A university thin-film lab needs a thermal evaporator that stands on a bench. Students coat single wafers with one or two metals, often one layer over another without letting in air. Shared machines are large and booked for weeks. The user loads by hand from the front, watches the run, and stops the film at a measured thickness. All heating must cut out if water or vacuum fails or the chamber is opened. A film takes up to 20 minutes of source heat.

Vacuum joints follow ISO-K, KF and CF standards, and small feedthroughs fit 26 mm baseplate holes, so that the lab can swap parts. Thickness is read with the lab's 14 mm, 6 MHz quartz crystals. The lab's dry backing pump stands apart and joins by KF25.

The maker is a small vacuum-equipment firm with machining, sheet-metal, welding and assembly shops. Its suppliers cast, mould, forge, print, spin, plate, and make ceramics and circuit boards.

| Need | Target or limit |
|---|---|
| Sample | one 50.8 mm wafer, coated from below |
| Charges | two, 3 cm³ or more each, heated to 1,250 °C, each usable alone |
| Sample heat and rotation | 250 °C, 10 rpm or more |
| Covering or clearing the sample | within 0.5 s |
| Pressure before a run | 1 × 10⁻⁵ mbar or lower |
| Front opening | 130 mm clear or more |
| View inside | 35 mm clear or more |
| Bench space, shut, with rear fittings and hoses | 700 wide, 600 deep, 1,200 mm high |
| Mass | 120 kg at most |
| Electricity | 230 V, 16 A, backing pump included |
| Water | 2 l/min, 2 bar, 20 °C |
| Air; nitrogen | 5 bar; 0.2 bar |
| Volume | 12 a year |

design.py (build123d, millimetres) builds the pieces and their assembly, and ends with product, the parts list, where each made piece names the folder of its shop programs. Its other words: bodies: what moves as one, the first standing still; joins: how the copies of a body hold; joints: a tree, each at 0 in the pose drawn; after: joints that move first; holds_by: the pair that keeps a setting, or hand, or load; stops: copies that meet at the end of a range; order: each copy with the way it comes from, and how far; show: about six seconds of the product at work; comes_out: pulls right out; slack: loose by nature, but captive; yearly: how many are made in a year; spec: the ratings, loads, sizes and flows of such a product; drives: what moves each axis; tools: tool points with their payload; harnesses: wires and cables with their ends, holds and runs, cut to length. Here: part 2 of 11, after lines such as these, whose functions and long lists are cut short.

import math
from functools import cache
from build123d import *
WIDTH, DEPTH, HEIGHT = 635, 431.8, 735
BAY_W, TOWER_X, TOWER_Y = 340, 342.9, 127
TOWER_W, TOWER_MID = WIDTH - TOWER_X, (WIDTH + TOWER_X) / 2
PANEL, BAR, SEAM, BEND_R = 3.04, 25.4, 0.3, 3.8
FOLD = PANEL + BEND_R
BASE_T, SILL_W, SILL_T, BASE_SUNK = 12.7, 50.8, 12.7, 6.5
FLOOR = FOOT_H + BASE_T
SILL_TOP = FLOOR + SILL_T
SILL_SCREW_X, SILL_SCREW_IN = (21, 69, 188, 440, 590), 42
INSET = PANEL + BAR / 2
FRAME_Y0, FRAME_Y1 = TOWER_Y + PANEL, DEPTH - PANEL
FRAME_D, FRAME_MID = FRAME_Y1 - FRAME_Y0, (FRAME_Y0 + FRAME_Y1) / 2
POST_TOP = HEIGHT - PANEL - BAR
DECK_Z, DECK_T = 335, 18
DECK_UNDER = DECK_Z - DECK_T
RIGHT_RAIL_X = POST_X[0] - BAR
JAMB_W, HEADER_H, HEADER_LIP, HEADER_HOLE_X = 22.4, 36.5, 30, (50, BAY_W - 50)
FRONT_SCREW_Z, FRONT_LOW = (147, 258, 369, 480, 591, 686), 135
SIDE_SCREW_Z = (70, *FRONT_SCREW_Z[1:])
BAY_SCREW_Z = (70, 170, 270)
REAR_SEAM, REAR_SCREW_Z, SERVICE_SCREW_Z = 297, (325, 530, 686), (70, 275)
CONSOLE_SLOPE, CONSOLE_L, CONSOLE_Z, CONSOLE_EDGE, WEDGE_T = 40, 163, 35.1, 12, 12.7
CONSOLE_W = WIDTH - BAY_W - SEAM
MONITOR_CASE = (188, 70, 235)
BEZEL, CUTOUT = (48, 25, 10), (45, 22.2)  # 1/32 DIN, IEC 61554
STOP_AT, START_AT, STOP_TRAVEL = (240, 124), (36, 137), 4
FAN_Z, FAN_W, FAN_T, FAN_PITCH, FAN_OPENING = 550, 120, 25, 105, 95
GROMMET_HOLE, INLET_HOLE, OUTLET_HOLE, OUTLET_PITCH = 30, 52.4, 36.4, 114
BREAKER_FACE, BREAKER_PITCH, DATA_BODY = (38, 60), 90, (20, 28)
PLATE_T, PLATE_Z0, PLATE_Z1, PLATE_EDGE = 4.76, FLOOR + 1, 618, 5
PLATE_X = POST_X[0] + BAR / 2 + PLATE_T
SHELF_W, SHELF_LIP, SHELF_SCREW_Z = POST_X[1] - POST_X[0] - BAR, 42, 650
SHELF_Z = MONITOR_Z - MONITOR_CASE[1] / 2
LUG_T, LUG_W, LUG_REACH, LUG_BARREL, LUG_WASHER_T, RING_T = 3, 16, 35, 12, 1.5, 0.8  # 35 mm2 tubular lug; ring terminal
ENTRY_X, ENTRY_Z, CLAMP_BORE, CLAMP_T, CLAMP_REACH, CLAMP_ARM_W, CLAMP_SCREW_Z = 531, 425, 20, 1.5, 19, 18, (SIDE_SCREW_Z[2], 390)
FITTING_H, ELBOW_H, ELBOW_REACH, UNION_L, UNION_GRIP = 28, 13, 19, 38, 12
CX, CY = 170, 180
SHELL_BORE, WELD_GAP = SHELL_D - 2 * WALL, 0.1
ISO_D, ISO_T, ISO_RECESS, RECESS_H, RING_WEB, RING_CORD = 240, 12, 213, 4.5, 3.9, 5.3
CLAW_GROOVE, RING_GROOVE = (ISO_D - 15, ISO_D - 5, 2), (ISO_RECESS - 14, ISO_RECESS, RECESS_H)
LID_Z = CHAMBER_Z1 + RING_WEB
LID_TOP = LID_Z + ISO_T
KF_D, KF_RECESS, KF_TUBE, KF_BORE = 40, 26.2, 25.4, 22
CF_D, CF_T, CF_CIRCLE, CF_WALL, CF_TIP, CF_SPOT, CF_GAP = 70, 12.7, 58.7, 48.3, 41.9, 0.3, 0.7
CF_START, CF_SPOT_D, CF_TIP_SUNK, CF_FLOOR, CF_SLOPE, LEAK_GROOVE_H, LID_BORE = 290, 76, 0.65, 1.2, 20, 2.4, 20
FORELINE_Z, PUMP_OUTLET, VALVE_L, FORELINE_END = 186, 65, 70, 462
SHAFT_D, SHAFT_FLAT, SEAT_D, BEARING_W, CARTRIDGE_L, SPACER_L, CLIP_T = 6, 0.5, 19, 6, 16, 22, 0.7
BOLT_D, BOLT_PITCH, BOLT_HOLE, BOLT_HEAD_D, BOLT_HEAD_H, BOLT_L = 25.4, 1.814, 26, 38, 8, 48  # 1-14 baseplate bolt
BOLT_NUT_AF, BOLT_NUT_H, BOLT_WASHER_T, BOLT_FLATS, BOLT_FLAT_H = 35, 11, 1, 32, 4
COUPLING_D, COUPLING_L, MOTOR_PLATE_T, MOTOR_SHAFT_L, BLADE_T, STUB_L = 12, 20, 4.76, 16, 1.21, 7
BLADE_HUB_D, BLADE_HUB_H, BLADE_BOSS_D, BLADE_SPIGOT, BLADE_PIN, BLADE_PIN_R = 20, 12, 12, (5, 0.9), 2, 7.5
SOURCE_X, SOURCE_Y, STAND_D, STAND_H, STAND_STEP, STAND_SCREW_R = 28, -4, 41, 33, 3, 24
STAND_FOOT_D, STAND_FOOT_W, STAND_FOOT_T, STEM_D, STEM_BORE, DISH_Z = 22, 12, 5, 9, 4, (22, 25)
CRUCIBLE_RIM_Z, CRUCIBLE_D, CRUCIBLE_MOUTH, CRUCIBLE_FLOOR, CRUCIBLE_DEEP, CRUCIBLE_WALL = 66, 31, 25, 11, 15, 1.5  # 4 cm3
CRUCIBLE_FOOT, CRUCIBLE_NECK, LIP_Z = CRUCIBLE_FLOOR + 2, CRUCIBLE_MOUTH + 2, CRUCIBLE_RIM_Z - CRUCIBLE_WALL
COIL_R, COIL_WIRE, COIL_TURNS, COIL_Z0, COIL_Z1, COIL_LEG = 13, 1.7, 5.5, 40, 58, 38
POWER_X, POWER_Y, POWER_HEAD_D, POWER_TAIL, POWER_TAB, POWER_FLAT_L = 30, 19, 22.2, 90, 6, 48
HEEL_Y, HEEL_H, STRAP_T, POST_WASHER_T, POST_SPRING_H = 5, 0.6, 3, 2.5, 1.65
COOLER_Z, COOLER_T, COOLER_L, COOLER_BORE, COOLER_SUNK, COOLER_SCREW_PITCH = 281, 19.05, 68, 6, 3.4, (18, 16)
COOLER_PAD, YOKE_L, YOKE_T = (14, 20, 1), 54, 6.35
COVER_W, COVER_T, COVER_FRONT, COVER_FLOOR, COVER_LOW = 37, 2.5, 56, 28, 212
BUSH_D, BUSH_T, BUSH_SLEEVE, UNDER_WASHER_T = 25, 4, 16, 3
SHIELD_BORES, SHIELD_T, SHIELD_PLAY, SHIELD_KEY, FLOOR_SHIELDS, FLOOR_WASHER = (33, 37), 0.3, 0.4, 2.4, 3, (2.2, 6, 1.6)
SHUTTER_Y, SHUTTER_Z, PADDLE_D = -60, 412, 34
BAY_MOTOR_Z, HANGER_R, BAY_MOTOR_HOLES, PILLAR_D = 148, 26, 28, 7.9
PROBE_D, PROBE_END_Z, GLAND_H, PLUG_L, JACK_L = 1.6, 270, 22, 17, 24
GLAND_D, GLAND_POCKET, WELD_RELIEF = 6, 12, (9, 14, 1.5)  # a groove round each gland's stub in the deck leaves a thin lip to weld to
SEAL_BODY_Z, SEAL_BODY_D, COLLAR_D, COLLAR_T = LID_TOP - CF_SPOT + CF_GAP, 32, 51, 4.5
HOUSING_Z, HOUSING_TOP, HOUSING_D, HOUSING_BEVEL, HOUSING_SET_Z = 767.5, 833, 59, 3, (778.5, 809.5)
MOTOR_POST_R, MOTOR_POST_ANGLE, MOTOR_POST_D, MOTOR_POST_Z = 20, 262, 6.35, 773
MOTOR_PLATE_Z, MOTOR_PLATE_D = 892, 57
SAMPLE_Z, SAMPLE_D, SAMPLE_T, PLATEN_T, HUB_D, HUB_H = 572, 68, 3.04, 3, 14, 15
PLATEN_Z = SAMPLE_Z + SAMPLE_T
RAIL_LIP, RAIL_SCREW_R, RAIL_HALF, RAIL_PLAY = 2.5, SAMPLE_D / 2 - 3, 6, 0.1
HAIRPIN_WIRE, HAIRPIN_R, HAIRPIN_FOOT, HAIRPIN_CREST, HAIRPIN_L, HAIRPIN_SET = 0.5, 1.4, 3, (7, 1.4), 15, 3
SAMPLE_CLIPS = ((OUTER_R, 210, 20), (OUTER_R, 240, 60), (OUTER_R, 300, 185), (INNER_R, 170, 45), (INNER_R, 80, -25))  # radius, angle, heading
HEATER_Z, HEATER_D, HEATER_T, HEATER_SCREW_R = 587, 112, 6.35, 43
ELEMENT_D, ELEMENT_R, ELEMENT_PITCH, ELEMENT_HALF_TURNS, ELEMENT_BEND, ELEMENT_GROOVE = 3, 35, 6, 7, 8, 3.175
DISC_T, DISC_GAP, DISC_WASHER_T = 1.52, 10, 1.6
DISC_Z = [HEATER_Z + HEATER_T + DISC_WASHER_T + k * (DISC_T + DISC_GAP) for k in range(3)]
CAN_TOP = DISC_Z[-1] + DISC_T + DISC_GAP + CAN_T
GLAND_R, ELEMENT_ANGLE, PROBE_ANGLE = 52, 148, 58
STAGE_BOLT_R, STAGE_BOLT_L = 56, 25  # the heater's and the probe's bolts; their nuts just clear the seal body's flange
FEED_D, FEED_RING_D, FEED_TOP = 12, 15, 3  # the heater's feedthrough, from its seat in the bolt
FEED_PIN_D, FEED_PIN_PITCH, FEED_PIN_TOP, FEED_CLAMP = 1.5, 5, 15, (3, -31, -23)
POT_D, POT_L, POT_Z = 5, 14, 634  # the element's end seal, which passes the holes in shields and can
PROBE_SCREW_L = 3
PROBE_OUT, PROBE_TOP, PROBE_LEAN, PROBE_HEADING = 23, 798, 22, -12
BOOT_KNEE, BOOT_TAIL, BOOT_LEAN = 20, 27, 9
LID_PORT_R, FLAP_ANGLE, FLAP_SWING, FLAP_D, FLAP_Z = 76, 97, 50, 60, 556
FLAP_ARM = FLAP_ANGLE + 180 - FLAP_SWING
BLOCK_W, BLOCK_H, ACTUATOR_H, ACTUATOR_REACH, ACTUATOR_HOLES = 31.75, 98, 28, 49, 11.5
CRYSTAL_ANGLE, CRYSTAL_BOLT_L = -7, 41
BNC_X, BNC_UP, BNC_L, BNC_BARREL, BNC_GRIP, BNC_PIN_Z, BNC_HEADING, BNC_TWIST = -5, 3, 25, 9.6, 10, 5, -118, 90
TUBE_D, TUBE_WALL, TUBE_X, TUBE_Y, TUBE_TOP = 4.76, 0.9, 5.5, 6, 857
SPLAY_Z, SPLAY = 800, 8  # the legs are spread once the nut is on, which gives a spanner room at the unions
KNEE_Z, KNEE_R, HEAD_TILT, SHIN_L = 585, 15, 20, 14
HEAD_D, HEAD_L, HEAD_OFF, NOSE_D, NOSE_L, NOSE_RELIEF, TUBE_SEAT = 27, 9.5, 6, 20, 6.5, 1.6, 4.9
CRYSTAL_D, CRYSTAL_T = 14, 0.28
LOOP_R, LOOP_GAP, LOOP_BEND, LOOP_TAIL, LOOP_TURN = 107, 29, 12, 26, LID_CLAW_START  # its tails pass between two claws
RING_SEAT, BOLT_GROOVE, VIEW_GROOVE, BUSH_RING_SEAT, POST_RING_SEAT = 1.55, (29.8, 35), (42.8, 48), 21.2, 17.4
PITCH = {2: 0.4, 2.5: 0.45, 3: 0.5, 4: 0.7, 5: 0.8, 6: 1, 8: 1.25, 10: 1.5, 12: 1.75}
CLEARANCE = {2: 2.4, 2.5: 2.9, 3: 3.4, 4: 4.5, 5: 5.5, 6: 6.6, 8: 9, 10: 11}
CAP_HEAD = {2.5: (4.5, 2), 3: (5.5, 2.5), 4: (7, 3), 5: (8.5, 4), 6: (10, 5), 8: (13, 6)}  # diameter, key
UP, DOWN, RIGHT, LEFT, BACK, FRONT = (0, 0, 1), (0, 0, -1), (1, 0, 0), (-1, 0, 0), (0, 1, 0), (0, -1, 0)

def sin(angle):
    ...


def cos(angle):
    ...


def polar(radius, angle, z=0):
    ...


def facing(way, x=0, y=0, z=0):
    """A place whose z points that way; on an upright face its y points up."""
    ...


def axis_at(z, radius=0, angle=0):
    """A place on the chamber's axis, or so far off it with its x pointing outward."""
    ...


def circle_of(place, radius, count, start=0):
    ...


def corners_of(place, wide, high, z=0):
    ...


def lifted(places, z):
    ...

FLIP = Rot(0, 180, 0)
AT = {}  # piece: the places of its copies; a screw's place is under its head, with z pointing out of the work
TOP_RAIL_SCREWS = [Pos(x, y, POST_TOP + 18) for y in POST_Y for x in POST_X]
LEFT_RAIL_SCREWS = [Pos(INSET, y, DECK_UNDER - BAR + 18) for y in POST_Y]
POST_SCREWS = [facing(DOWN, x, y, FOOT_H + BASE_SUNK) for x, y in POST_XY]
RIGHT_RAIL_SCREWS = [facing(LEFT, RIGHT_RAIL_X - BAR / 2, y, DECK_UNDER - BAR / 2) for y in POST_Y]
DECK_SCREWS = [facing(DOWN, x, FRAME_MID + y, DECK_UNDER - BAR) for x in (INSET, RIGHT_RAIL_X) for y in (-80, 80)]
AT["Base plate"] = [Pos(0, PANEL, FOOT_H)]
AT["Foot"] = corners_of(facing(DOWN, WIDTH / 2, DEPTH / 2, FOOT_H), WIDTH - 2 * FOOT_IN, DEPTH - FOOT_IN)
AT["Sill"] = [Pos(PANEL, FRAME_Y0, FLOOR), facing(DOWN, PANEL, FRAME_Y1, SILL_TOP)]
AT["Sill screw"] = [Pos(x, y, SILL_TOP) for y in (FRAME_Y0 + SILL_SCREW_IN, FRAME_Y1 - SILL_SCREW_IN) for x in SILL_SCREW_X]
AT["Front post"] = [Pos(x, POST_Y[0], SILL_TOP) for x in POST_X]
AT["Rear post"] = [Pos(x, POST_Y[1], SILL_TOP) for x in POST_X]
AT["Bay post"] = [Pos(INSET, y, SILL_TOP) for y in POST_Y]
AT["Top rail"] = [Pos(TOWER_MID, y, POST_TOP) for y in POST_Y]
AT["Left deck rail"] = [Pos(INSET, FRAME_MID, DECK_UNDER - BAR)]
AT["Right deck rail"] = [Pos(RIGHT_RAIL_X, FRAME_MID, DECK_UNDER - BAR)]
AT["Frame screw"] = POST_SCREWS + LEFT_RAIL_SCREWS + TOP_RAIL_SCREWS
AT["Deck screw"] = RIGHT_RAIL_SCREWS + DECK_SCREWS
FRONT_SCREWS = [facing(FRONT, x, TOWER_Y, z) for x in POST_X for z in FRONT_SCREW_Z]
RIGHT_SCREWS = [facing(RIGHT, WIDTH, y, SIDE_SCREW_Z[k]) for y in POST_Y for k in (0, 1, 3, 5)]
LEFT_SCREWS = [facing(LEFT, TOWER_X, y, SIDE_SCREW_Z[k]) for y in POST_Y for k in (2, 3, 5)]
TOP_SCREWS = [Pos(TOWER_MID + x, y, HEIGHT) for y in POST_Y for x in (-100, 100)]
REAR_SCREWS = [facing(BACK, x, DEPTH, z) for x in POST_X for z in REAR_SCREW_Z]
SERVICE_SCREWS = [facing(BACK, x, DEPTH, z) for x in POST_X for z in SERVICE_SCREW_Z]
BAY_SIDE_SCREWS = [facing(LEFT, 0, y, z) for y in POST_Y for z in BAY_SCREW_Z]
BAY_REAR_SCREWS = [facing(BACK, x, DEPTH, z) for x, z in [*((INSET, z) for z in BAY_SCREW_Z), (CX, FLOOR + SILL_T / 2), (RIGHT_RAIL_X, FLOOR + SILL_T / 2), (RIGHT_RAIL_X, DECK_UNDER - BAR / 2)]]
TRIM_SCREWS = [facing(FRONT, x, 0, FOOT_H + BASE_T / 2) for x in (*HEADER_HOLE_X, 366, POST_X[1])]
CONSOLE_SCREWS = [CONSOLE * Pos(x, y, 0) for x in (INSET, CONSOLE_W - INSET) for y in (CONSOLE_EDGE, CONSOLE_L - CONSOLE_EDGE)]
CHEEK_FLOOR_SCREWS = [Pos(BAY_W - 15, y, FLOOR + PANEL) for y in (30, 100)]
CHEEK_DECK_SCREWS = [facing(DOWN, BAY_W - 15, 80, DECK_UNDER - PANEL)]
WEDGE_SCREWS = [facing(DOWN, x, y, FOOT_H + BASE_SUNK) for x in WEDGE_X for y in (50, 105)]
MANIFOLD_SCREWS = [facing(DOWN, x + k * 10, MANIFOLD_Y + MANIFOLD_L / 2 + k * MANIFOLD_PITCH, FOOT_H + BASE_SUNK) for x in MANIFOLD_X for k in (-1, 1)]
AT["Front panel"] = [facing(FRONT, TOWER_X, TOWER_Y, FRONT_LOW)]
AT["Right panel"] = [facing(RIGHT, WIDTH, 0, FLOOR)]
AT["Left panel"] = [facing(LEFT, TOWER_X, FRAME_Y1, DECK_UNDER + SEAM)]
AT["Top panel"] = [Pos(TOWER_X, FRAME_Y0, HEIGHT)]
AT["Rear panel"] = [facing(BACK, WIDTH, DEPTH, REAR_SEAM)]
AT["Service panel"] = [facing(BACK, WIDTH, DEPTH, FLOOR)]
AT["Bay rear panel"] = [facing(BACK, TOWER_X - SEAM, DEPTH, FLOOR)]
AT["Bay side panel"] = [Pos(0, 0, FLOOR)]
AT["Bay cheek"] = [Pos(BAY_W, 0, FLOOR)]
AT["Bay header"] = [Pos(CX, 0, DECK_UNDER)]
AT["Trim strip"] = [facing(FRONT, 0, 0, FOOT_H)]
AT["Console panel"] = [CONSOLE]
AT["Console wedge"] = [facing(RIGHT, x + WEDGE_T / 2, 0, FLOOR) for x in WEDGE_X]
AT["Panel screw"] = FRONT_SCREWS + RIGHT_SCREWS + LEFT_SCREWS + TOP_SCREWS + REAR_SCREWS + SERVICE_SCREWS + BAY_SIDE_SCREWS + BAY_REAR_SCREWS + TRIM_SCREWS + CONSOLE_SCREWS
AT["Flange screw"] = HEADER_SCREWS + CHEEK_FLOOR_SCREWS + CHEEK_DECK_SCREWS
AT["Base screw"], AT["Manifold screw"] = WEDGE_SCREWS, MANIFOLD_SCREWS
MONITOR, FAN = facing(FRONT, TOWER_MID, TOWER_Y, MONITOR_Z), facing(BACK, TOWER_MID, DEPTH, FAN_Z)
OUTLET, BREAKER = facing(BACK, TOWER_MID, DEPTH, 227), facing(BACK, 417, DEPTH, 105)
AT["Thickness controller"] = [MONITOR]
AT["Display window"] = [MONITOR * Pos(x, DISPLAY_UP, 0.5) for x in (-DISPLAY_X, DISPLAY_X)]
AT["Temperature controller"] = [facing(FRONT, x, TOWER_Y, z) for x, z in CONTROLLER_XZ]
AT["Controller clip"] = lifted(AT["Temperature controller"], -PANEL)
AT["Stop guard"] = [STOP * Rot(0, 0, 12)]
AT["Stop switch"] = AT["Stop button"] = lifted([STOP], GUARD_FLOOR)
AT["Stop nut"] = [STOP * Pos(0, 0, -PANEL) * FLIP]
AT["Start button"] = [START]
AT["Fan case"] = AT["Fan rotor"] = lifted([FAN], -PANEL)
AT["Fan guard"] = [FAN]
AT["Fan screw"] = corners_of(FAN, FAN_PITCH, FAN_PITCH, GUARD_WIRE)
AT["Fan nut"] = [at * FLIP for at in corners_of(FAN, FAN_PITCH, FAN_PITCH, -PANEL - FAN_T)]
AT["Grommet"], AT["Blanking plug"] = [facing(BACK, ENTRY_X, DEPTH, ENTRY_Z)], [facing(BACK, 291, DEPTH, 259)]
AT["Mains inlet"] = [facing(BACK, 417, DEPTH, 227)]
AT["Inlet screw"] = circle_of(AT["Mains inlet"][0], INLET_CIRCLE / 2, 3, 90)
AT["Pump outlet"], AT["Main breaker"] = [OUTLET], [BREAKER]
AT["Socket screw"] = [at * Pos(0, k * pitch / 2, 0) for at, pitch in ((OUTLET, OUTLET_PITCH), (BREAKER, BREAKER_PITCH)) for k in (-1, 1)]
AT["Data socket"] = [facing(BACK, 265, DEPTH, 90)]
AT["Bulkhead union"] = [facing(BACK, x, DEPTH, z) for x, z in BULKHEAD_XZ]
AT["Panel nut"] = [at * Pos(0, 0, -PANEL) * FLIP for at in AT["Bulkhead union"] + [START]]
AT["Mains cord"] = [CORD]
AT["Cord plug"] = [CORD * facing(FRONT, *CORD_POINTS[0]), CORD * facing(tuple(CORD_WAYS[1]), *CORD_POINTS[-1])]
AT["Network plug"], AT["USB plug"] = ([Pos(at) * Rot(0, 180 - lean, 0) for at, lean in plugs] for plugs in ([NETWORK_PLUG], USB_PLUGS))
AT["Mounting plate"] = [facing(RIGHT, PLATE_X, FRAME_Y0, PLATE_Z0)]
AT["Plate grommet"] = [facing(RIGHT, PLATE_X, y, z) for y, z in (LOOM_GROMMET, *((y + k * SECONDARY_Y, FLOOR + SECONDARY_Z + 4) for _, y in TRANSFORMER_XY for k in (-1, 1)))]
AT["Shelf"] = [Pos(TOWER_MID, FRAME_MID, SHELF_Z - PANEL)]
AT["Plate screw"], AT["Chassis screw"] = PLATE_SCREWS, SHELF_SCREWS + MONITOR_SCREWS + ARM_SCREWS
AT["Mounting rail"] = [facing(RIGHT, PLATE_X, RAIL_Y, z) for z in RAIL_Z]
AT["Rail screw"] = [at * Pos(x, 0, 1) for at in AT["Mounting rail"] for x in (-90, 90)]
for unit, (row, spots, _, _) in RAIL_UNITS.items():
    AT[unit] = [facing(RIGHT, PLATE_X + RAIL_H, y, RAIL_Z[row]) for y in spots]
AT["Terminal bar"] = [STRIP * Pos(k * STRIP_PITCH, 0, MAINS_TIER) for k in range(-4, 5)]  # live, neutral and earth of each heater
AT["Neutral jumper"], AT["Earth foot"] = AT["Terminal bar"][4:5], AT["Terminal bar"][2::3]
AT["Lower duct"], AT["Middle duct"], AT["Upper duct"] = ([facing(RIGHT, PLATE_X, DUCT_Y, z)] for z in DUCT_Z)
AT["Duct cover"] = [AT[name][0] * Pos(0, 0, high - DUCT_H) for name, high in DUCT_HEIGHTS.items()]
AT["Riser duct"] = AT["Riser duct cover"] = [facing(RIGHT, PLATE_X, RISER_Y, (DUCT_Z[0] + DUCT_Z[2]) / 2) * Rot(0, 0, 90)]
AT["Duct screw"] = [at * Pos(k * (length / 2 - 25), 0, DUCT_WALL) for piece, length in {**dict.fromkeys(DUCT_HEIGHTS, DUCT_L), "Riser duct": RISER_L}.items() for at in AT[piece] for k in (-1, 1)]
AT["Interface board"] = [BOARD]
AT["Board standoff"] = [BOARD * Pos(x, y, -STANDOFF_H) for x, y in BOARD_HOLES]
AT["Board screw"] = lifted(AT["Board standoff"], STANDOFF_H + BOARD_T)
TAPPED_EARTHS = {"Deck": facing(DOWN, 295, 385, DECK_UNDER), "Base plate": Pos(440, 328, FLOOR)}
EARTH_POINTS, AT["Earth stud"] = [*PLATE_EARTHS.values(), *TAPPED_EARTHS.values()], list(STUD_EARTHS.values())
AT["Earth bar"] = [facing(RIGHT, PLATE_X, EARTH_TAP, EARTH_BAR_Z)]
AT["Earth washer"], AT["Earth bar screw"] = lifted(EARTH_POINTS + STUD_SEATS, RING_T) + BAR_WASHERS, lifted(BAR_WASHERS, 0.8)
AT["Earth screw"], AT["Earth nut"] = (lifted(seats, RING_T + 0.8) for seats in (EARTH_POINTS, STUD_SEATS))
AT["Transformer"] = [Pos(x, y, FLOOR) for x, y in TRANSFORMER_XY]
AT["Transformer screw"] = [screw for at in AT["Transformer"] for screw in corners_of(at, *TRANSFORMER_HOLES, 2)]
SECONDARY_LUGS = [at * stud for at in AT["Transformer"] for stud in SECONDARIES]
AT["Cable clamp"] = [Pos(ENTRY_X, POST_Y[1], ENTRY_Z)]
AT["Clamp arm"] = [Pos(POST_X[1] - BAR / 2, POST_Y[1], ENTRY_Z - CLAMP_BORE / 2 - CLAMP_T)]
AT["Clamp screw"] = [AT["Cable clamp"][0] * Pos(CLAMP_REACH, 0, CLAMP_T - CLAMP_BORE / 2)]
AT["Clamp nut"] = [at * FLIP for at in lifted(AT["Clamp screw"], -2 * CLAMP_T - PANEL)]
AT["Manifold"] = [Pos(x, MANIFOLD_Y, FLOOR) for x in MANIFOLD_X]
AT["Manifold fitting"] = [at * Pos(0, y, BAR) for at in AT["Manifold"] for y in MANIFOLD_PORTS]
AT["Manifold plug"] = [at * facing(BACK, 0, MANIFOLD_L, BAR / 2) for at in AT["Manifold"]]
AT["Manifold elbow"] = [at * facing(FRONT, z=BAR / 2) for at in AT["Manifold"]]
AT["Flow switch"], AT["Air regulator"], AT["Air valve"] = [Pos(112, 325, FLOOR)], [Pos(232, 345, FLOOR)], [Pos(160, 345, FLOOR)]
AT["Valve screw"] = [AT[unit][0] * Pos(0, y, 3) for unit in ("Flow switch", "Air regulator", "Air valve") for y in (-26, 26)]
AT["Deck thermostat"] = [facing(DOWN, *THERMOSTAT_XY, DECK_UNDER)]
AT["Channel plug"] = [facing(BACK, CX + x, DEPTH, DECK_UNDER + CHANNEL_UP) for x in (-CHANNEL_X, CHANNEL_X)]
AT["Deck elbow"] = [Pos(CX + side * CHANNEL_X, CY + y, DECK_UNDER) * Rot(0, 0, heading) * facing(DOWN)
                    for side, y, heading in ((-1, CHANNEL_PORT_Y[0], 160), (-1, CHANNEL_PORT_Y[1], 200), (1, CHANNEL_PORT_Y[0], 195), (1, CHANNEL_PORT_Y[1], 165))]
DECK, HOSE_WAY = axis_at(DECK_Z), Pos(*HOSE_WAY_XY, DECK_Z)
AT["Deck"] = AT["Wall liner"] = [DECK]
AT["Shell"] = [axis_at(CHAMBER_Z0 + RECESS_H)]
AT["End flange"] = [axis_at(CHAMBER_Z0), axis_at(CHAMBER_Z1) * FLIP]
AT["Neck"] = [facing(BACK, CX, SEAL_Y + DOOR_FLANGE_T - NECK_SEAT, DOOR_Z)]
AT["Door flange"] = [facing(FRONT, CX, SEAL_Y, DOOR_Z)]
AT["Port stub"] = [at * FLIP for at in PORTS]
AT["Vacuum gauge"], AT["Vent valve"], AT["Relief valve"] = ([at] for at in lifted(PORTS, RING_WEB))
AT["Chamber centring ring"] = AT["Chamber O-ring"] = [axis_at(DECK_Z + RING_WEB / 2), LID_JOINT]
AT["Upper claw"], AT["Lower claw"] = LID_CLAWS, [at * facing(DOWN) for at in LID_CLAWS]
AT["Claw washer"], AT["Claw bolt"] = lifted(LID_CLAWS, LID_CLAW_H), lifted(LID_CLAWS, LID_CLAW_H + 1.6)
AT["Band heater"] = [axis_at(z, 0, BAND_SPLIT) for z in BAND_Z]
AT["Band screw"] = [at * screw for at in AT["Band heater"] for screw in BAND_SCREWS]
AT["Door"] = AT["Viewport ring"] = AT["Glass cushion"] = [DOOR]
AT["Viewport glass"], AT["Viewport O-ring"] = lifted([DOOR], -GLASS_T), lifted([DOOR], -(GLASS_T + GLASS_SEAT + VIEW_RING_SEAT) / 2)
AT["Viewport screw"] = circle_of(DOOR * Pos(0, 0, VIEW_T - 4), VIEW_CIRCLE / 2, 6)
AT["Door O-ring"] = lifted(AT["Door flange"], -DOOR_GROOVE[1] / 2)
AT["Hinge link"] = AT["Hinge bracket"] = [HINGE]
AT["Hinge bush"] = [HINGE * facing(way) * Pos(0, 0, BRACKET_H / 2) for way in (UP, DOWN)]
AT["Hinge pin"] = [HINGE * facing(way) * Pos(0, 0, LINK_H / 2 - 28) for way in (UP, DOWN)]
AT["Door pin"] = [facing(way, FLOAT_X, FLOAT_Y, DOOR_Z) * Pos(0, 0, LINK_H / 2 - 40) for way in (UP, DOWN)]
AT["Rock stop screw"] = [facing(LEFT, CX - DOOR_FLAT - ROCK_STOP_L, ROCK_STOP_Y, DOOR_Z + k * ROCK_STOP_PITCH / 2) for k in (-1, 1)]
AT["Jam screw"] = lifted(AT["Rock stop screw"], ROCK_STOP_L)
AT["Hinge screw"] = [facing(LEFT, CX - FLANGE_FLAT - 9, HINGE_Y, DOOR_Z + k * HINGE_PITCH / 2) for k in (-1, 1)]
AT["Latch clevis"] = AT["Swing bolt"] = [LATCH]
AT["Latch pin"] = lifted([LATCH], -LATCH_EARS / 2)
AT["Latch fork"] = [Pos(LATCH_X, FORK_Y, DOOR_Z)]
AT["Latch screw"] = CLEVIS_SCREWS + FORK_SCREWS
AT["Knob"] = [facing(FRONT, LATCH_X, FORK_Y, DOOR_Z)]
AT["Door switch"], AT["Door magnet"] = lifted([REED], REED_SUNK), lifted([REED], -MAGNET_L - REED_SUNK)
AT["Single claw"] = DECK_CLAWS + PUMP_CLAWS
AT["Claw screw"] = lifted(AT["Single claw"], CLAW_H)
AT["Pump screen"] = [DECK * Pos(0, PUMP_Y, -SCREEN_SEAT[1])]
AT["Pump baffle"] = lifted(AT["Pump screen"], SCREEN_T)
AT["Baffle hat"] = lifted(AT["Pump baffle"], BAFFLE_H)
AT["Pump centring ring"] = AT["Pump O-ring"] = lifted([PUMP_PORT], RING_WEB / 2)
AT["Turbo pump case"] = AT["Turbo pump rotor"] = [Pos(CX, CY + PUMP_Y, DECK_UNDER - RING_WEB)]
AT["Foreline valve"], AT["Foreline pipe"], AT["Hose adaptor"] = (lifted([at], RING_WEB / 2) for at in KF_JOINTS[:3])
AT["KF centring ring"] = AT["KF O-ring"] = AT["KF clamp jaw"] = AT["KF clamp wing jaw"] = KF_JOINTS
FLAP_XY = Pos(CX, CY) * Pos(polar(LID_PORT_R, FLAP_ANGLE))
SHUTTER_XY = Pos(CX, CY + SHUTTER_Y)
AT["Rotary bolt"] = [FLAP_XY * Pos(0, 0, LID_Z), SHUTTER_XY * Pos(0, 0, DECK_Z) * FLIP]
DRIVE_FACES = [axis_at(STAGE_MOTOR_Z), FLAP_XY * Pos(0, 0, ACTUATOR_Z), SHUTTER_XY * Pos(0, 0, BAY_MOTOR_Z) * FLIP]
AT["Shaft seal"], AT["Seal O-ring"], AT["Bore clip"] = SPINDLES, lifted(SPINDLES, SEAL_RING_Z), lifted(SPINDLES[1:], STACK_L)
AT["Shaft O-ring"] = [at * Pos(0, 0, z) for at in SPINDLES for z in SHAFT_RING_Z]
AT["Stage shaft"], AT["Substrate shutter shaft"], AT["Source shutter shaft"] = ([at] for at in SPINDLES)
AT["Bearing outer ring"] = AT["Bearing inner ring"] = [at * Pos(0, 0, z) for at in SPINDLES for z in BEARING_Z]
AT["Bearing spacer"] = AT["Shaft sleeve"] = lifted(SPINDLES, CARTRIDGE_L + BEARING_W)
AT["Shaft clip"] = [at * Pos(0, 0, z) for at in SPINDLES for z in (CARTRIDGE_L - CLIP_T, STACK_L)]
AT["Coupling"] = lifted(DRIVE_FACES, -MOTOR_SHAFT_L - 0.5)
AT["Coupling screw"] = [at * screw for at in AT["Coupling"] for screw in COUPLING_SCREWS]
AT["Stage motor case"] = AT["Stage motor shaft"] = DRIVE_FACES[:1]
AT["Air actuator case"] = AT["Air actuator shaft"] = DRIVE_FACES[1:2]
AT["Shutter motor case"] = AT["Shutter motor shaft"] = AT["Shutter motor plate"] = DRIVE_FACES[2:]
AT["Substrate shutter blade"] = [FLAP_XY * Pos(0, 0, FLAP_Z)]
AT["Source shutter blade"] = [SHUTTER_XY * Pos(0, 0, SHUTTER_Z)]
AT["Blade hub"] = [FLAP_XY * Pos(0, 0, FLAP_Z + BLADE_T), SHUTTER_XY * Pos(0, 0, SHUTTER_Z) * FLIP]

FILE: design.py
HUB_PIN, HUB_SCREW = facing(DOWN, *polar(BLADE_PIN_R, FLAP_ARM, PLATEN_T)), facing(BACK, 0, SHAFT_D / 2 - SHAFT_FLAT + 4, 8.5)
AT["Blade pin"] = [at * HUB_PIN for at in AT["Blade hub"]]
AT["Blade washer"] = [FLAP_XY * Pos(0, 0, FLAP_Z) * FLIP, SHUTTER_XY * Pos(0, 0, SHUTTER_Z + BLADE_T)]
AT["Blade nut"] = lifted(AT["Blade washer"], 0.8)
AT["Motor hanger"] = [SHUTTER_XY * Pos(0, y, DECK_UNDER) for y in (-HANGER_R, HANGER_R)]
AT["Hanger screw"] = [DRIVE_FACES[2] * Pos(0, y, 0) for y in (-HANGER_R, HANGER_R)]
AT["Shutter motor screw"] = circle_of(SHUTTER_XY * Pos(0, 0, BAY_MOTOR_Z + MOTOR_PLATE_T), BAY_MOTOR_HOLES / 2, 2)

# Sources: each has a short and a tall post on its outer side
SOURCES = [DECK * Pos(-SOURCE_X, SOURCE_Y) * Rot(0, 0, 180), DECK * Pos(SOURCE_X, SOURCE_Y)]
SHORT_POSTS = [at * Pos(POWER_X, POWER_Y) for at in SOURCES]
TALL_POSTS = [at * Pos(POWER_X, -POWER_Y) for at in SOURCES]
POWER_POSTS = SHORT_POSTS + TALL_POSTS
AT["Source stand"] = AT["Heater basket"] = SOURCES
AT["Stand screw"] = [screw for at in lifted(SOURCES, STAND_FOOT_T) for screw in circle_of(at, STAND_SCREW_R, 2, 90)]
AT["Crucible"] = AT["Crucible probe"] = lifted(SOURCES, LIP_Z - CRUCIBLE_DEEP)
AT["Source shield"], AT["Outer shield"] = (lifted(SOURCES, STAND_H - k * STAND_STEP) for k in (1, 2))
AT["Shield cap"] = lifted(SOURCES, LIP_Z - SHIELD_T)
FLOOR_Z = [STAND_H + k * (SHIELD_T + FLOOR_WASHER[2]) for k in range(FLOOR_SHIELDS)]
AT["Floor shield"] = [at * Pos(0, 0, z) for at in SOURCES for z in FLOOR_Z]
AT["Floor washer"] = [at * Pos(0, 0, z + SHIELD_T) for at in SOURCES for z in FLOOR_Z[:-1]]
AT["Short power post"], AT["Tall power post"] = lifted(SHORT_POSTS, BUSH_T), lifted(TALL_POSTS, BUSH_T)
AT["Basket washer"] = lifted(SHORT_POSTS, COIL_Z0 + COIL_WIRE / 2) + lifted(TALL_POSTS, COIL_Z1 + COIL_WIRE / 2)
AT["Basket screw"] = lifted(AT["Basket washer"], STRAP_T)
AT["Insulating bush"] = POWER_POSTS
AT["Bush O-ring"], AT["Post O-ring"] = lifted(POWER_POSTS, -RING_SEAT / 2), lifted(POWER_POSTS, BUSH_T - RING_SEAT / 2)
AT["Insulating washer"] = [at * FLIP for at in lifted(POWER_POSTS, -DECK_T)]
AT["Post washer"] = lifted(AT["Insulating washer"], UNDER_WASHER_T)
AT["Post spring"] = lifted(AT["Post washer"], POST_WASHER_T)
AT["Post nut"] = lifted(AT["Post spring"], POST_SPRING_H)
POST_FLATS = {way: [at * facing(way, POWER_X, 0, COOLER_Z - DECK_Z) * Pos(0, 0, POWER_TAB / 2) for at in SOURCES] for way in (RIGHT, LEFT)}  # outer, inner
AT["Cooler pad"] = [pad for flats in POST_FLATS.values() for at in flats for pad in circle_of(at, POWER_Y, 2)]
AT["Post cooler"], AT["Post yoke"] = (lifted(flats, COOLER_PAD[2]) for flats in POST_FLATS.values())
AT["Cooler screw"] = [screw for at in AT["Post cooler"] for screw in corners_of(at, *COOLER_SCREW_PITCH, COOLER_T - COOLER_SUNK)]
COOLER_PORTS = [facing(way, z=COOLER_T / 2) * Pos(0, 0, COOLER_L / 2) for way in (LEFT, RIGHT)]
AT["Cooler elbow"] = [at * port * Rot(0, 0, swivel) for at, swivels in zip(AT["Post cooler"], ((90, -90), (-90, 180))) for port, swivel in zip(COOLER_PORTS, swivels)]  # left rear to right rear
AT["Post cover"] = [Pos((at * Pos(0, 0, COOLER_T - COVER_W / 2)).position) for at in AT["Post cooler"]]
AT["Cover screw"] = [screw for at in lifted(AT["Post cooler"], COOLER_T + COVER_T) for screw in circle_of(at, COOLER_SCREW_PITCH[1] / 2, 2, 90)]
LUG = facing(RIGHT, POWER_TAB / 2, 0, LUG_W / 2 - POWER_TAIL)
AT["Cable lug"] = [at * LUG for at in lifted(POWER_POSTS, BUSH_T)] + SECONDARY_LUGS
AT["Lug washer"] = lifted(AT["Cable lug"], LUG_T)
AT["Lug screw"] = lifted(AT["Lug washer"], LUG_WASHER_T)
AT["Divider"] = [DECK * Pos(-BLADE_T / 2, SOURCE_Y)]
AT["Divider screw"] = [AT["Divider"][0] * Pos(9, y, BLADE_T) for y in (-30, -22)]

# Lid and stage
STAGE_PROBE = Pos(CX, CY, LID_TOP) * Pos(polar(GLAND_R, PROBE_ANGLE)) * Rot(0, 0, PROBE_HEADING)
HEATER_SCREWS = [at * FLIP for at in circle_of(axis_at(HEATER_Z), HEATER_SCREW_R, 3, 90)]
AT["Lid"] = [axis_at(LID_Z)]
AT["Copper gasket"] = [axis_at(SEAL_BODY_Z - CF_GAP / 2 - 1)]
AT["Seal body"] = [axis_at(SEAL_BODY_Z)]
AT["CF screw"] = circle_of(axis_at(SEAL_BODY_Z + CF_T), CF_CIRCLE / 2, 6, CF_START)
AT["Stage housing"] = [axis_at(HOUSING_Z)]
AT["Housing screw"] = [at * FLIP for at in circle_of(axis_at(HOUSING_Z - COLLAR_T), 21.5, 2, -18)]
AT["Post set screw"] = [axis_at(z, MOTOR_POST_R + MOTOR_POST_D / 2 + 5, MOTOR_POST_ANGLE) * facing(RIGHT) for z in HOUSING_SET_Z]
AT["Motor post"] = [axis_at(MOTOR_PLATE_Z, MOTOR_POST_R, MOTOR_POST_ANGLE)]
AT["Stage motor plate"] = [axis_at(MOTOR_PLATE_Z)]
AT["Stage motor screw"] = [at * FLIP for at in circle_of(axis_at(MOTOR_PLATE_Z), MOTOR_POST_R, 3, MOTOR_POST_ANGLE)[1:]]
AT["Platen"], AT["Sample plate"] = [axis_at(PLATEN_Z)], [axis_at(SAMPLE_Z)]
AT["Hub screw"] = [at * HUB_SCREW for at in AT["Platen"] + AT["Blade hub"]]
AT["Plate rail"] = circle_of(axis_at(PLATEN_Z + PLATEN_T), RAIL_SCREW_R, 2)
AT["Plate stop"] = [axis_at(PLATEN_Z + PLATEN_T, RAIL_SCREW_R, 90)]
AT["Plate rail screw"] = lifted(AT["Plate rail"] + AT["Plate stop"], RAIL_LIP)
AT["Lock screw"] = [axis_at(SAMPLE_Z - 10, RAIL_SCREW_R) * FLIP]
AT["Sample clip"] = [axis_at(SAMPLE_Z, r, a) * Rot(0, 0, heading - a) * facing(DOWN) for r, a, heading in SAMPLE_CLIPS]
AT["Clip nut"], AT["Clip screw"] = lifted(AT["Sample clip"], HAIRPIN_WIRE), lifted(AT["Sample clip"], 3.2)
AT["Heater plate"], AT["Heater screw"] = [axis_at(HEATER_Z)], HEATER_SCREWS
AT["Heater element"] = [axis_at(HEATER_Z + HEATER_T - ELEMENT_D / 2, 0, ELEMENT_ANGLE)]
AT["Element seal"] = [axis_at(POT_Z, GLAND_R, ELEMENT_ANGLE)]
AT["Shield washer"] = circle_of(axis_at(HEATER_Z + HEATER_T), HEATER_SCREW_R, 3, 90)
AT["Heat shield"] = [axis_at(z) for z in DISC_Z]
AT["Shield spacer"] = [at for z in DISC_Z for at in circle_of(axis_at(z + DISC_T), HEATER_SCREW_R, 3, 90)]
AT["Heater can"] = [axis_at(CAN_TOP)]
AT["Heater post"] = circle_of(axis_at(LID_Z), HEATER_SCREW_R, 3, 90)
STAGE_BOLTS = [axis_at(LID_Z, STAGE_BOLT_R, angle) for angle in (ELEMENT_ANGLE, PROBE_ANGLE)]
AT["Heater bolt"], AT["Probe bolt"] = STAGE_BOLTS[:1], STAGE_BOLTS[1:]
AT["Heater feedthrough"] = AT["Feedthrough insulator"] = lifted(STAGE_BOLTS[:1], ISO_T - BOLT_HEAD_H)  # flush with the bolt's head
FEED_PINS = circle_of(Pos(), FEED_PIN_PITCH / 2, 2, 90)
AT["Feedthrough pin"] = [AT["Heater feedthrough"][0] * pin for pin in FEED_PINS]
AT["Heater plug"] = lifted(AT["Heater feedthrough"], FEED_TOP)
BOOT = Pos(0, 0, BOOT_KNEE) * Rot(0, 0, -ELEMENT_ANGLE) * Rot(0, BOOT_LEAN, 0)  # leans toward the tower
AT["Stage probe"] = [STAGE_PROBE]
AT["Probe screw"] = [axis_at(HEATER_Z + HEATER_T / 2, GLAND_R + PROBE_D / 2 + PROBE_SCREW_L, PROBE_ANGLE) * facing(RIGHT)]
AT["Probe gland"] = [STAGE_PROBE, *(at * FLIP for at in lifted(SOURCES, -ISO_T))]
LID_GLANDS, DECK_GLANDS = AT["Probe gland"][:1], AT["Probe gland"][1:]
AT["Probe plug"] = [STAGE_PROBE * Pos(PROBE_OUT, 0, PROBE_TOP - LID_TOP) * Rot(0, PROBE_LEAN, 0) * Rot(0, 0, 65)]
AT["Crucible probe plug"] = [at * FLIP for at in lifted(SOURCES, PROBE_END_Z - DECK_Z)]
PROBE_PINS = circle_of(Pos(), 0, 2)
for probe in ("Probe", "Crucible probe"):
    AT[f"{probe} jack"] = lifted(AT[f"{probe} plug"], PLUG_L)
    AT[f"{probe} pin"] = [at * pin for at in AT[f"{probe} plug"] for pin in PROBE_PINS]

# Substrate shutter drive, crystal head and lid cooling
CRYSTAL_BOLT = axis_at(LID_Z, LID_PORT_R, CRYSTAL_ANGLE)
KNEE = Pos(TUBE_X - KNEE_R, 0, KNEE_Z - LID_Z) * Rot(0, HEAD_TILT, 0) * Pos(KNEE_R, 0, 0)  # where the tube leaves its knee
CRYSTAL_HEAD = CRYSTAL_BOLT * KNEE * Pos(-HEAD_OFF, 0, -SHIN_L) * facing(DOWN)
LOOP = axis_at(LID_TOP + TUBE_D / 2, 0, LOOP_TURN)
LOOP_ENDS = [Rot(0, 0, 90 + side * LOOP_GAP) * facing(RIGHT, LOOP_R + LOOP_BEND + LOOP_TAIL, -side * (LOOP_BEND + 10)) for side in (-1, 1)]
AT["Actuator block"] = [FLAP_XY * Pos(0, 0, LID_TOP)]
AT["Actuator screw"] = [DRIVE_FACES[1] * Pos(k * ACTUATOR_HOLES, k * ACTUATOR_HOLES, ACTUATOR_H) for k in (-1, 1)]
AT["Crystal bolt"] = AT["Crystal water tube"] = [CRYSTAL_BOLT]
AT["Bolt O-ring"] = lifted(AT["Rotary bolt"] + [CRYSTAL_BOLT, *STAGE_BOLTS], -RING_SEAT / 2)
AT["Bolt washer"] = [AT["Rotary bolt"][1] * Pos(0, 0, DECK_T), CRYSTAL_BOLT * Pos(0, 0, ISO_T) * Rot(0, 0, 5), *lifted(STAGE_BOLTS, ISO_T)]
AT["Bolt nut"] = lifted(AT["Bolt washer"], BOLT_WASHER_T)
AT["Crystal head"] = [CRYSTAL_HEAD]
AT["Crystal cap"] = AT["Crystal contact"] = lifted([CRYSTAL_HEAD], HEAD_L)
AT["Crystal"] = lifted([CRYSTAL_HEAD], HEAD_L + NOSE_L + 1.5 - CRYSTAL_T)
AT["BNC jack"] = [CRYSTAL_BOLT * Pos(BNC_X, 0, CRYSTAL_BOLT_L) * Rot(0, 0, BNC_HEADING)]
AT["BNC plug"] = lifted(AT["BNC jack"], BNC_UP)
AT["Lid cooling loop"] = [LOOP]


def splayed(side):
    """Where a leg of the water tube leaves the bend that spreads it."""
    return Pos(TUBE_X, side * (TUBE_Y + KNEE_R), SPLAY_Z - LID_Z) * Rot(-side * SPLAY, 0, 0) * Pos(0, -side * KNEE_R, 0)


SPLAY_L = TUBE_TOP - SPLAY_Z - KNEE_R * math.radians(SPLAY)
AT["Tube union"] = lifted([*(CRYSTAL_BOLT * splayed(side) * Pos(0, 0, SPLAY_L) for side in (-1, 1)), *(LOOP * at for at in LOOP_ENDS)], -UNION_GRIP)

# Tie mounts
TIE_MOUNTS = [  # the copy that each sticks to, and its place; the line runs along its x
    ("Right deck rail-1", facing(LEFT, RIGHT_RAIL_X - BAR / 2, 178, DECK_UNDER - 17) * Rot(0, 0, -30)),
    ("Base plate-1", Pos(290, 290, FLOOR)), ("Base plate-1", Pos(200, 290, FLOOR)), ("Sill-1", Pos(500, 165, SILL_TOP)),
    *(("Shelf-1", facing(DOWN, x, y, SHELF_Z - PANEL) * Rot(0, 0, 90)) for x, y in ((396, 215), (470, 330))),
    *(("Mounting plate-1", facing(LEFT, PLATE_X - PLATE_T, 280, z) * Rot(0, 0, 90)) for z in (200, 115)),
    ("Base plate-1", Pos(398, 240, FLOOR) * Rot(0, 0, 90)), ("Left panel-1", facing(LEFT, TOWER_X, 385, 716)),
    ("Deck-1", Pos(326, 412, DECK_Z) * Rot(0, 0, 60)), ("Vent valve-1", AT["Vent valve"][0] * facing(LEFT, -14, 0, 32)),
    ("Lid-1", axis_at(LID_TOP, 92, 72) * Rot(0, 0, 64)),
]
AT["Tie mount"] = [at for _, at in TIE_MOUNTS]

# ---------------------------------------------------------------- features

CUT = Mode.SUBTRACT
STANDING, HANGING = (Align.CENTER, Align.CENTER, Align.MIN), (Align.CENTER, Align.CENTER, Align.MAX)
HERE = [Location()]


def own(piece, places, copy=0):
    """Places in the machine, as that piece's coordinates have them."""
    return [AT[piece][copy].inverse() * place for place in places]


def block(x0, x1, y0, y1, z0, z1, mode=Mode.ADD):
    with Locations(((x0 + x1) / 2, (y0 + y1) / 2, (z0 + z1) / 2)):
        Box(abs(x1 - x0), abs(y1 - y0), abs(z1 - z0), mode=mode)


def slab(wide, high, z0, z1, places=HERE, mode=Mode.ADD):
    with Locations(*lifted(places, (z0 + z1) / 2)):
        Box(wide, high, abs(z1 - z0), mode=mode)


def disc(d, z0, z1, places=HERE, mode=Mode.ADD):
    with Locations(*lifted(places, (z0 + z1) / 2)):
        Cylinder(d / 2, abs(z1 - z0), mode=mode)


def hexagon(flats, z0, z1, place=HERE[0], mode=Mode.ADD):
    with BuildSketch(Plane(place).offset(z0)) as outline:
        RegularPolygon(flats / 2, 6, major_radius=False)
    extrude(outline.sketch, amount=z1 - z0, mode=mode)


def turned(*profile, place=HERE[0], mode=Mode.ADD):
    """Revolves a closed profile of (diameter, z) about the place's z."""
    with BuildSketch(Plane(place * Plane.XZ.location)) as outline:
        with BuildLine():
            Polyline(*((d / 2, z) for d, z in profile), close=True)
        make_face()
    revolve(outline.sketch, Axis(place), mode=mode)


def plate(outline, thickness, plane=Plane.XY):
    """A flat outline, with its thickness below the plane."""
    with BuildSketch(plane) as blank:
        with BuildLine():
            Polyline(*outline, close=True)
        make_face()
    extrude(blank.sketch, amount=thickness, dir=-plane.z_dir)


def sector(bore, outside, start, end, z0, z1, mode=Mode.ADD):
    """Part of a tube about z, between two angles."""
    with BuildSketch(Plane(Rot(0, 0, start) * Plane.XZ.location)) as section:
        with Locations((bore / 2, z0)):
            Rectangle((outside - bore) / 2, z1 - z0, align=Align.MIN)
    revolve(section.sketch, Axis.Z, end - start, mode=mode)


def fold(middle, web, leg, high, length, t=PANEL, outer=FOLD):
    """A square bend of that outer radius and its flange; middle lies on the outer corner, web and leg point away from it."""
    with BuildSketch(Plane(middle, x_dir=web, z_dir=Vector(web).cross(Vector(leg)))) as section:
        with Locations((outer, outer)):
            Circle(outer)
            Circle(outer - t, mode=CUT)
        Rectangle(outer, outer, align=Align.MIN, mode=Mode.INTERSECT)
        with Locations((0, outer)):
            Rectangle(t, high - outer, align=Align.MIN)
    extrude(section.sketch, amount=length / 2, both=True)


def bent(path, d, wall=None):
    """Rod or tube along a path."""
    with BuildSketch(Plane(path @ 0, z_dir=path % 0)) as section:
        Circle(d / 2)
        if wall:
            Circle(d / 2 - wall, mode=CUT)
    sweep(section.sketch, path)


def drill(d, places, depth):
    disc(d, -depth, 0, places, CUT)


def clear(m, places, depth):
    drill(CLEARANCE[m], places, depth)


def tap(m, places, screw):
    """Blind tapped holes for screws of that length: the thread goes 1.5 pitches past the tip, the drill 3."""
    drill(m, places, screw + 1.5 * PITCH[m])
    drill(round(m - PITCH[m] + 0.01, 1), places, screw + 3 * PITCH[m])


def countersink(m, places, depth=PANEL):
    clear(m, places, depth)
    with Locations(*places):
        Cone(m / 2, 1.12 * m, 0.62 * m, align=HANGING, mode=CUT)  # ISO 10642


def counterbore(m, places, above, below):
    clear(m, places, below)
    disc(CAP_HEAD[m][0] + (1 if m > 4 else 0.5), 0, above, places, CUT)


def groove(bore, outside, z0, z1, place=HERE[0]):
    turned((bore, z0), (outside, z0), (outside, z1), (bore, z1), place=place, mode=CUT)


def gland_holes(places, d=GLAND_D + WELD_GAP, relief=WELD_RELIEF):
    bore, outside, deep = relief
    drill(d, places, ISO_T)
    for place in places:
        groove(bore, outside, -ISO_T, deep - ISO_T, place)


def kf_flange(place=HERE[0]):
    """KF25, ISO 2861: the face lies at the place, the tube goes along its z."""
    back = 3 + (KF_D - KF_TUBE) / 2 * math.tan(math.radians(15))
    turned((KF_RECESS, 0), (KF_D, 0), (KF_D, 3), (KF_TUBE, back), (KF_TUBE, 8), (KF_BORE, 8), (KF_BORE, 2.5), (KF_RECESS, 2.5), place=place)


def iso_flange():
    """ISO-K 200, ISO 1609: the seal face is z = 0; claw groove in the back, ring groove in the rim."""
    turned((0, 0), (ISO_D - 1, 0), (ISO_D, 0.5), (ISO_D, ISO_T - 0.5), (ISO_D - 1, ISO_T), (0, ISO_T))
    groove(*CLAW_GROOVE[:2], ISO_T - CLAW_GROOVE[2], ISO_T)
    groove(ISO_D - 3, ISO_D, ISO_T / 2 - 1.25, ISO_T / 2 + 1.25)


def knife_edge(place):
    """CF40, ISO 3669: the recess with its knife edge, sunk along the place's z."""
    wall = CF_TIP_SUNK + (CF_WALL - CF_TIP) / 2 * math.tan(math.radians(CF_SLOPE))
    turned((0, 0), (CF_WALL, 0), (CF_WALL, wall), (CF_TIP, CF_TIP_SUNK), (CF_TIP - 0.4, CF_FLOOR), (0, CF_FLOOR), place=place, mode=CUT)


# ---------------------------------------------------------------- frame


@cache
def make_base_plate():
    with BuildPart() as piece:
        Box(WIDTH, DEPTH - PANEL, BASE_T, align=Align.MIN)
        counterbore(6, own("Base plate", POST_SCREWS), BASE_SUNK, BASE_T)
        counterbore(4, own("Base plate", WEDGE_SCREWS + MANIFOLD_SCREWS), BASE_SUNK, BASE_T)
        tap(6, own("Base plate", AT["Foot"]), 7)
        drill(5, own("Base plate", AT["Transformer screw"]), 2 * BASE_T)  # M5 through
        drill(4, own("Base plate", AT["Valve screw"] + CHEEK_FLOOR_SCREWS + AT["Sill screw"] + [TAPPED_EARTHS["Base plate"]]), SILL_T + BASE_T)  # M4 through
        tap(3, own("Base plate", TRIM_SCREWS), 8)
    return piece.part


@cache
def make_sill():
    with BuildPart() as piece:
        Box(WIDTH - 2 * PANEL, SILL_W, SILL_T, align=Align.MIN)
        clear(6, own("Sill", POST_SCREWS[:3]), 30)
        clear(4, own("Sill", AT["Sill screw"][:len(SILL_SCREW_X)]), SILL_T)
        tap(3, own("Sill", BAY_REAR_SCREWS[3:5], 1), 8)
    return piece.part


def post(top, faces, heights):
    """A length of square bar, tapped M6 at both ends and M3 in the faces named."""
    Box(BAR, BAR, top - SILL_TOP, align=STANDING)
    tap(6, [facing(DOWN), Pos(0, 0, top - SILL_TOP)], 12)
    panel_holes(faces, heights)


def panel_holes(faces, heights):
    tap(3, [facing(way, z=z - SILL_TOP) * Pos(0, 0, INSET) for way in faces for z in heights], 8.5)


def tower_post(face, heights, *more):
    with BuildPart() as piece:
        post(POST_TOP, (LEFT, RIGHT), (*SIDE_SCREW_Z, SHELF_SCREW_Z, *more))
        panel_holes([face], heights)
        drill(6, [facing(LEFT, -BAR / 2, 0, DECK_UNDER - BAR / 2 - SILL_TOP)], BAR)  # M6 through, for the deck rail
    return piece.part


@cache
def make_front_post():
    return tower_post(FRONT, FRONT_SCREW_Z)


@cache
def make_rear_post():
    return tower_post(BACK, SERVICE_SCREW_Z + REAR_SCREW_Z, CLAMP_SCREW_Z[1])


@cache
def make_bay_post():
    with BuildPart() as piece:
        post(DECK_UNDER - BAR, (LEFT, BACK), BAY_SCREW_Z)
    return piece.part


@cache
def make_top_rail():
    with BuildPart() as piece:
        Box(TOWER_W - 2 * PANEL, BAR, BAR, align=STANDING)
        counterbore(6, own("Top rail", TOP_RAIL_SCREWS[:2]), BAR, BAR)
        tap(3, own("Top rail", TOP_SCREWS[:2]), 8)
    return piece.part


@cache
def make_left_deck_rail():
    with BuildPart() as piece:
        Box(BAR, FRAME_D, BAR, align=STANDING)
        counterbore(6, own("Left deck rail", LEFT_RAIL_SCREWS), BAR, BAR)
        clear(6, own("Left deck rail", DECK_SCREWS[:2]), BAR)
    return piece.part


@cache
def make_right_deck_rail():
    with BuildPart() as piece:
        Box(BAR, FRAME_D, BAR, align=STANDING)
        clear(6, own("Right deck rail", RIGHT_RAIL_SCREWS + DECK_SCREWS[2:]), BAR)
        tap(3, own("Right deck rail", BAY_REAR_SCREWS[5:]), 8)
    return piece.part


def under_console(y):
    """The console's underside at y, as (y, height above the base plate)."""
    return (y, CONSOLE_Z - FLOOR + (y * sin(CONSOLE_SLOPE) - PANEL) / cos(CONSOLE_SLOPE))


@cache
def make_console_wedge():
    with BuildPart() as piece:
        plate([(5, 0), (TOWER_Y - 1, 0), under_console(TOWER_Y - 1), under_console(5)], WEDGE_T)
        tap(4, own("Console wedge", WEDGE_SCREWS[:2]), 12)
        tap(3, own("Console wedge", CONSOLE_SCREWS[:2]), 8)
    return piece.part


# ---------------------------------------------------------------- panels


def panel(name, wide, high, screws):
    block(0, wide, 0, high, -PANEL, 0)
    countersink(3, own(name, screws))


@cache
def make_front_panel():
    with BuildPart() as piece:
        panel("Front panel", TOWER_W, HEIGHT - FRONT_LOW, FRONT_SCREWS)
        slab(MONITOR_CASE[0] + 1, MONITOR_CASE[1] + 1, -PANEL, 0, own("Front panel", [MONITOR]), CUT)
        slab(*CUTOUT, -PANEL, 0, own("Front panel", AT["Temperature controller"]), CUT)
    return piece.part


@cache
def make_right_panel():
    top, nose = HEIGHT - PANEL - FLOOR, TOWER_Y - SEAM
    notch = FRONT_LOW - FLOOR - SEAM
    with BuildPart() as piece:
        plate([(5, 0), (FRAME_Y1, 0), (FRAME_Y1, top), (FRAME_Y0, top), (FRAME_Y0, notch), (nose, notch), under_console(nose), under_console(5)], PANEL)
        countersink(3, own("Right panel", RIGHT_SCREWS))
    return piece.part


@cache
def make_left_panel():
    with BuildPart() as piece:
        panel("Left panel", FRAME_D, HEIGHT - PANEL - DECK_UNDER - SEAM, LEFT_SCREWS)
    return piece.part


@cache
def make_top_panel():
    with BuildPart() as piece:
        panel("Top panel", TOWER_W, FRAME_D, TOP_SCREWS)
    return piece.part


@cache
def make_rear_panel():
    with BuildPart() as piece:
        panel("Rear panel", TOWER_W, HEIGHT - REAR_SEAM, REAR_SCREWS)
        with BuildSketch(Plane(own("Rear panel", [FAN])[0])):
            RectangleRounded(FAN_OPENING, FAN_OPENING, 2)
        extrude(amount=-PANEL, mode=CUT)
        clear(4, own("Rear panel", AT["Fan screw"]), 2 * PANEL)
        drill(GROMMET_HOLE, own("Rear panel", AT["Grommet"]), PANEL)
    return piece.part

@cache
def make_service_panel():
    with BuildPart() as piece:
        panel("Service panel", TOWER_W, REAR_SEAM - SEAM - FLOOR, SERVICE_SCREWS)
        drill(INLET_HOLE, own("Service panel", AT["Mains inlet"]), PANEL)
        countersink(3, own("Service panel", AT["Inlet screw"]))
        drill(OUTLET_HOLE, own("Service panel", [OUTLET]), PANEL)
        slab(BREAKER_FACE[0] + 0.6, BREAKER_FACE[1] + 0.6, -PANEL, 0, own("Service panel", [BREAKER]), CUT)
        clear(4, own("Service panel", AT["Socket screw"]), PANEL)
    return piece.part


@cache
def make_bay_rear_panel():
    with BuildPart() as piece:
        panel("Bay rear panel", TOWER_X - SEAM, DECK_UNDER - SEAM - FLOOR, BAY_REAR_SCREWS)
        drill(KF_D + 2, own("Bay rear panel", [facing(BACK, CX, DEPTH, FORELINE_Z)]), PANEL)
        drill(GROMMET_HOLE, own("Bay rear panel", AT["Blanking plug"]), PANEL)
        drill(12.5, own("Bay rear panel", AT["Bulkhead union"]), PANEL)
        slab(DATA_BODY[0] + 0.4, DATA_BODY[1] + 0.4, -PANEL, 0, own("Bay rear panel", AT["Data socket"]), CUT)
    return piece.part


@cache
def make_console_panel():
    with BuildPart() as piece:
        panel("Console panel", CONSOLE_W, CONSOLE_L, CONSOLE_SCREWS)
        drill(22.4, [Pos(*STOP_AT)], PANEL)  # IEC 60947-5-1, D22
        drill(12.3, [Pos(*START_AT)], PANEL)
    return piece.part


@cache
def make_trim_strip():
    with BuildPart() as piece:
        panel("Trim strip", WIDTH, BASE_T, TRIM_SCREWS)
    return piece.part


BAY_H = DECK_UNDER - FLOOR
JAMB_H = BAY_H - HEADER_H - SEAM


def bay_wall(inward, deep, high):
    """A side of the bay, with its front edge folded in as a jamb under the header."""
    block(0, inward[0] * PANEL, FOLD, deep, 0, high)
    block(0, inward[0] * PANEL, 0, FOLD, JAMB_H + PANEL, high)
    block(0, inward[0] * PANEL, 0, FOLD + PANEL / 2, JAMB_H, JAMB_H + PANEL, CUT)  # bend relief
    fold((0, 0, JAMB_H / 2), BACK, inward, JAMB_W, JAMB_H)


@cache
def make_bay_side_panel():
    with BuildPart() as piece:
        bay_wall(RIGHT, FRAME_Y1, BAY_H - SEAM)
        countersink(3, own("Bay side panel", BAY_SIDE_SCREWS))
    return piece.part


@cache
def make_bay_cheek():
    deep = TOWER_Y + PANEL - SEAM
    with BuildPart() as piece:
        bay_wall(LEFT, deep, BAY_H)
        for z, web, start in ((0, UP, 16), (BAY_H, DOWN, 40)):  # feet on the base and under the deck
            block(0, -PANEL, start - PANEL, deep, z, z + web[2] * FOLD, CUT)
            block(0, -PANEL, start - PANEL, start, z, z + web[2] * (FOLD + PANEL / 2), CUT)
            fold((0, (start + deep) / 2, z), web, LEFT, JAMB_W, deep - start)
        clear(4, own("Bay cheek", CHEEK_FLOOR_SCREWS + CHEEK_DECK_SCREWS), PANEL)
    return piece.part
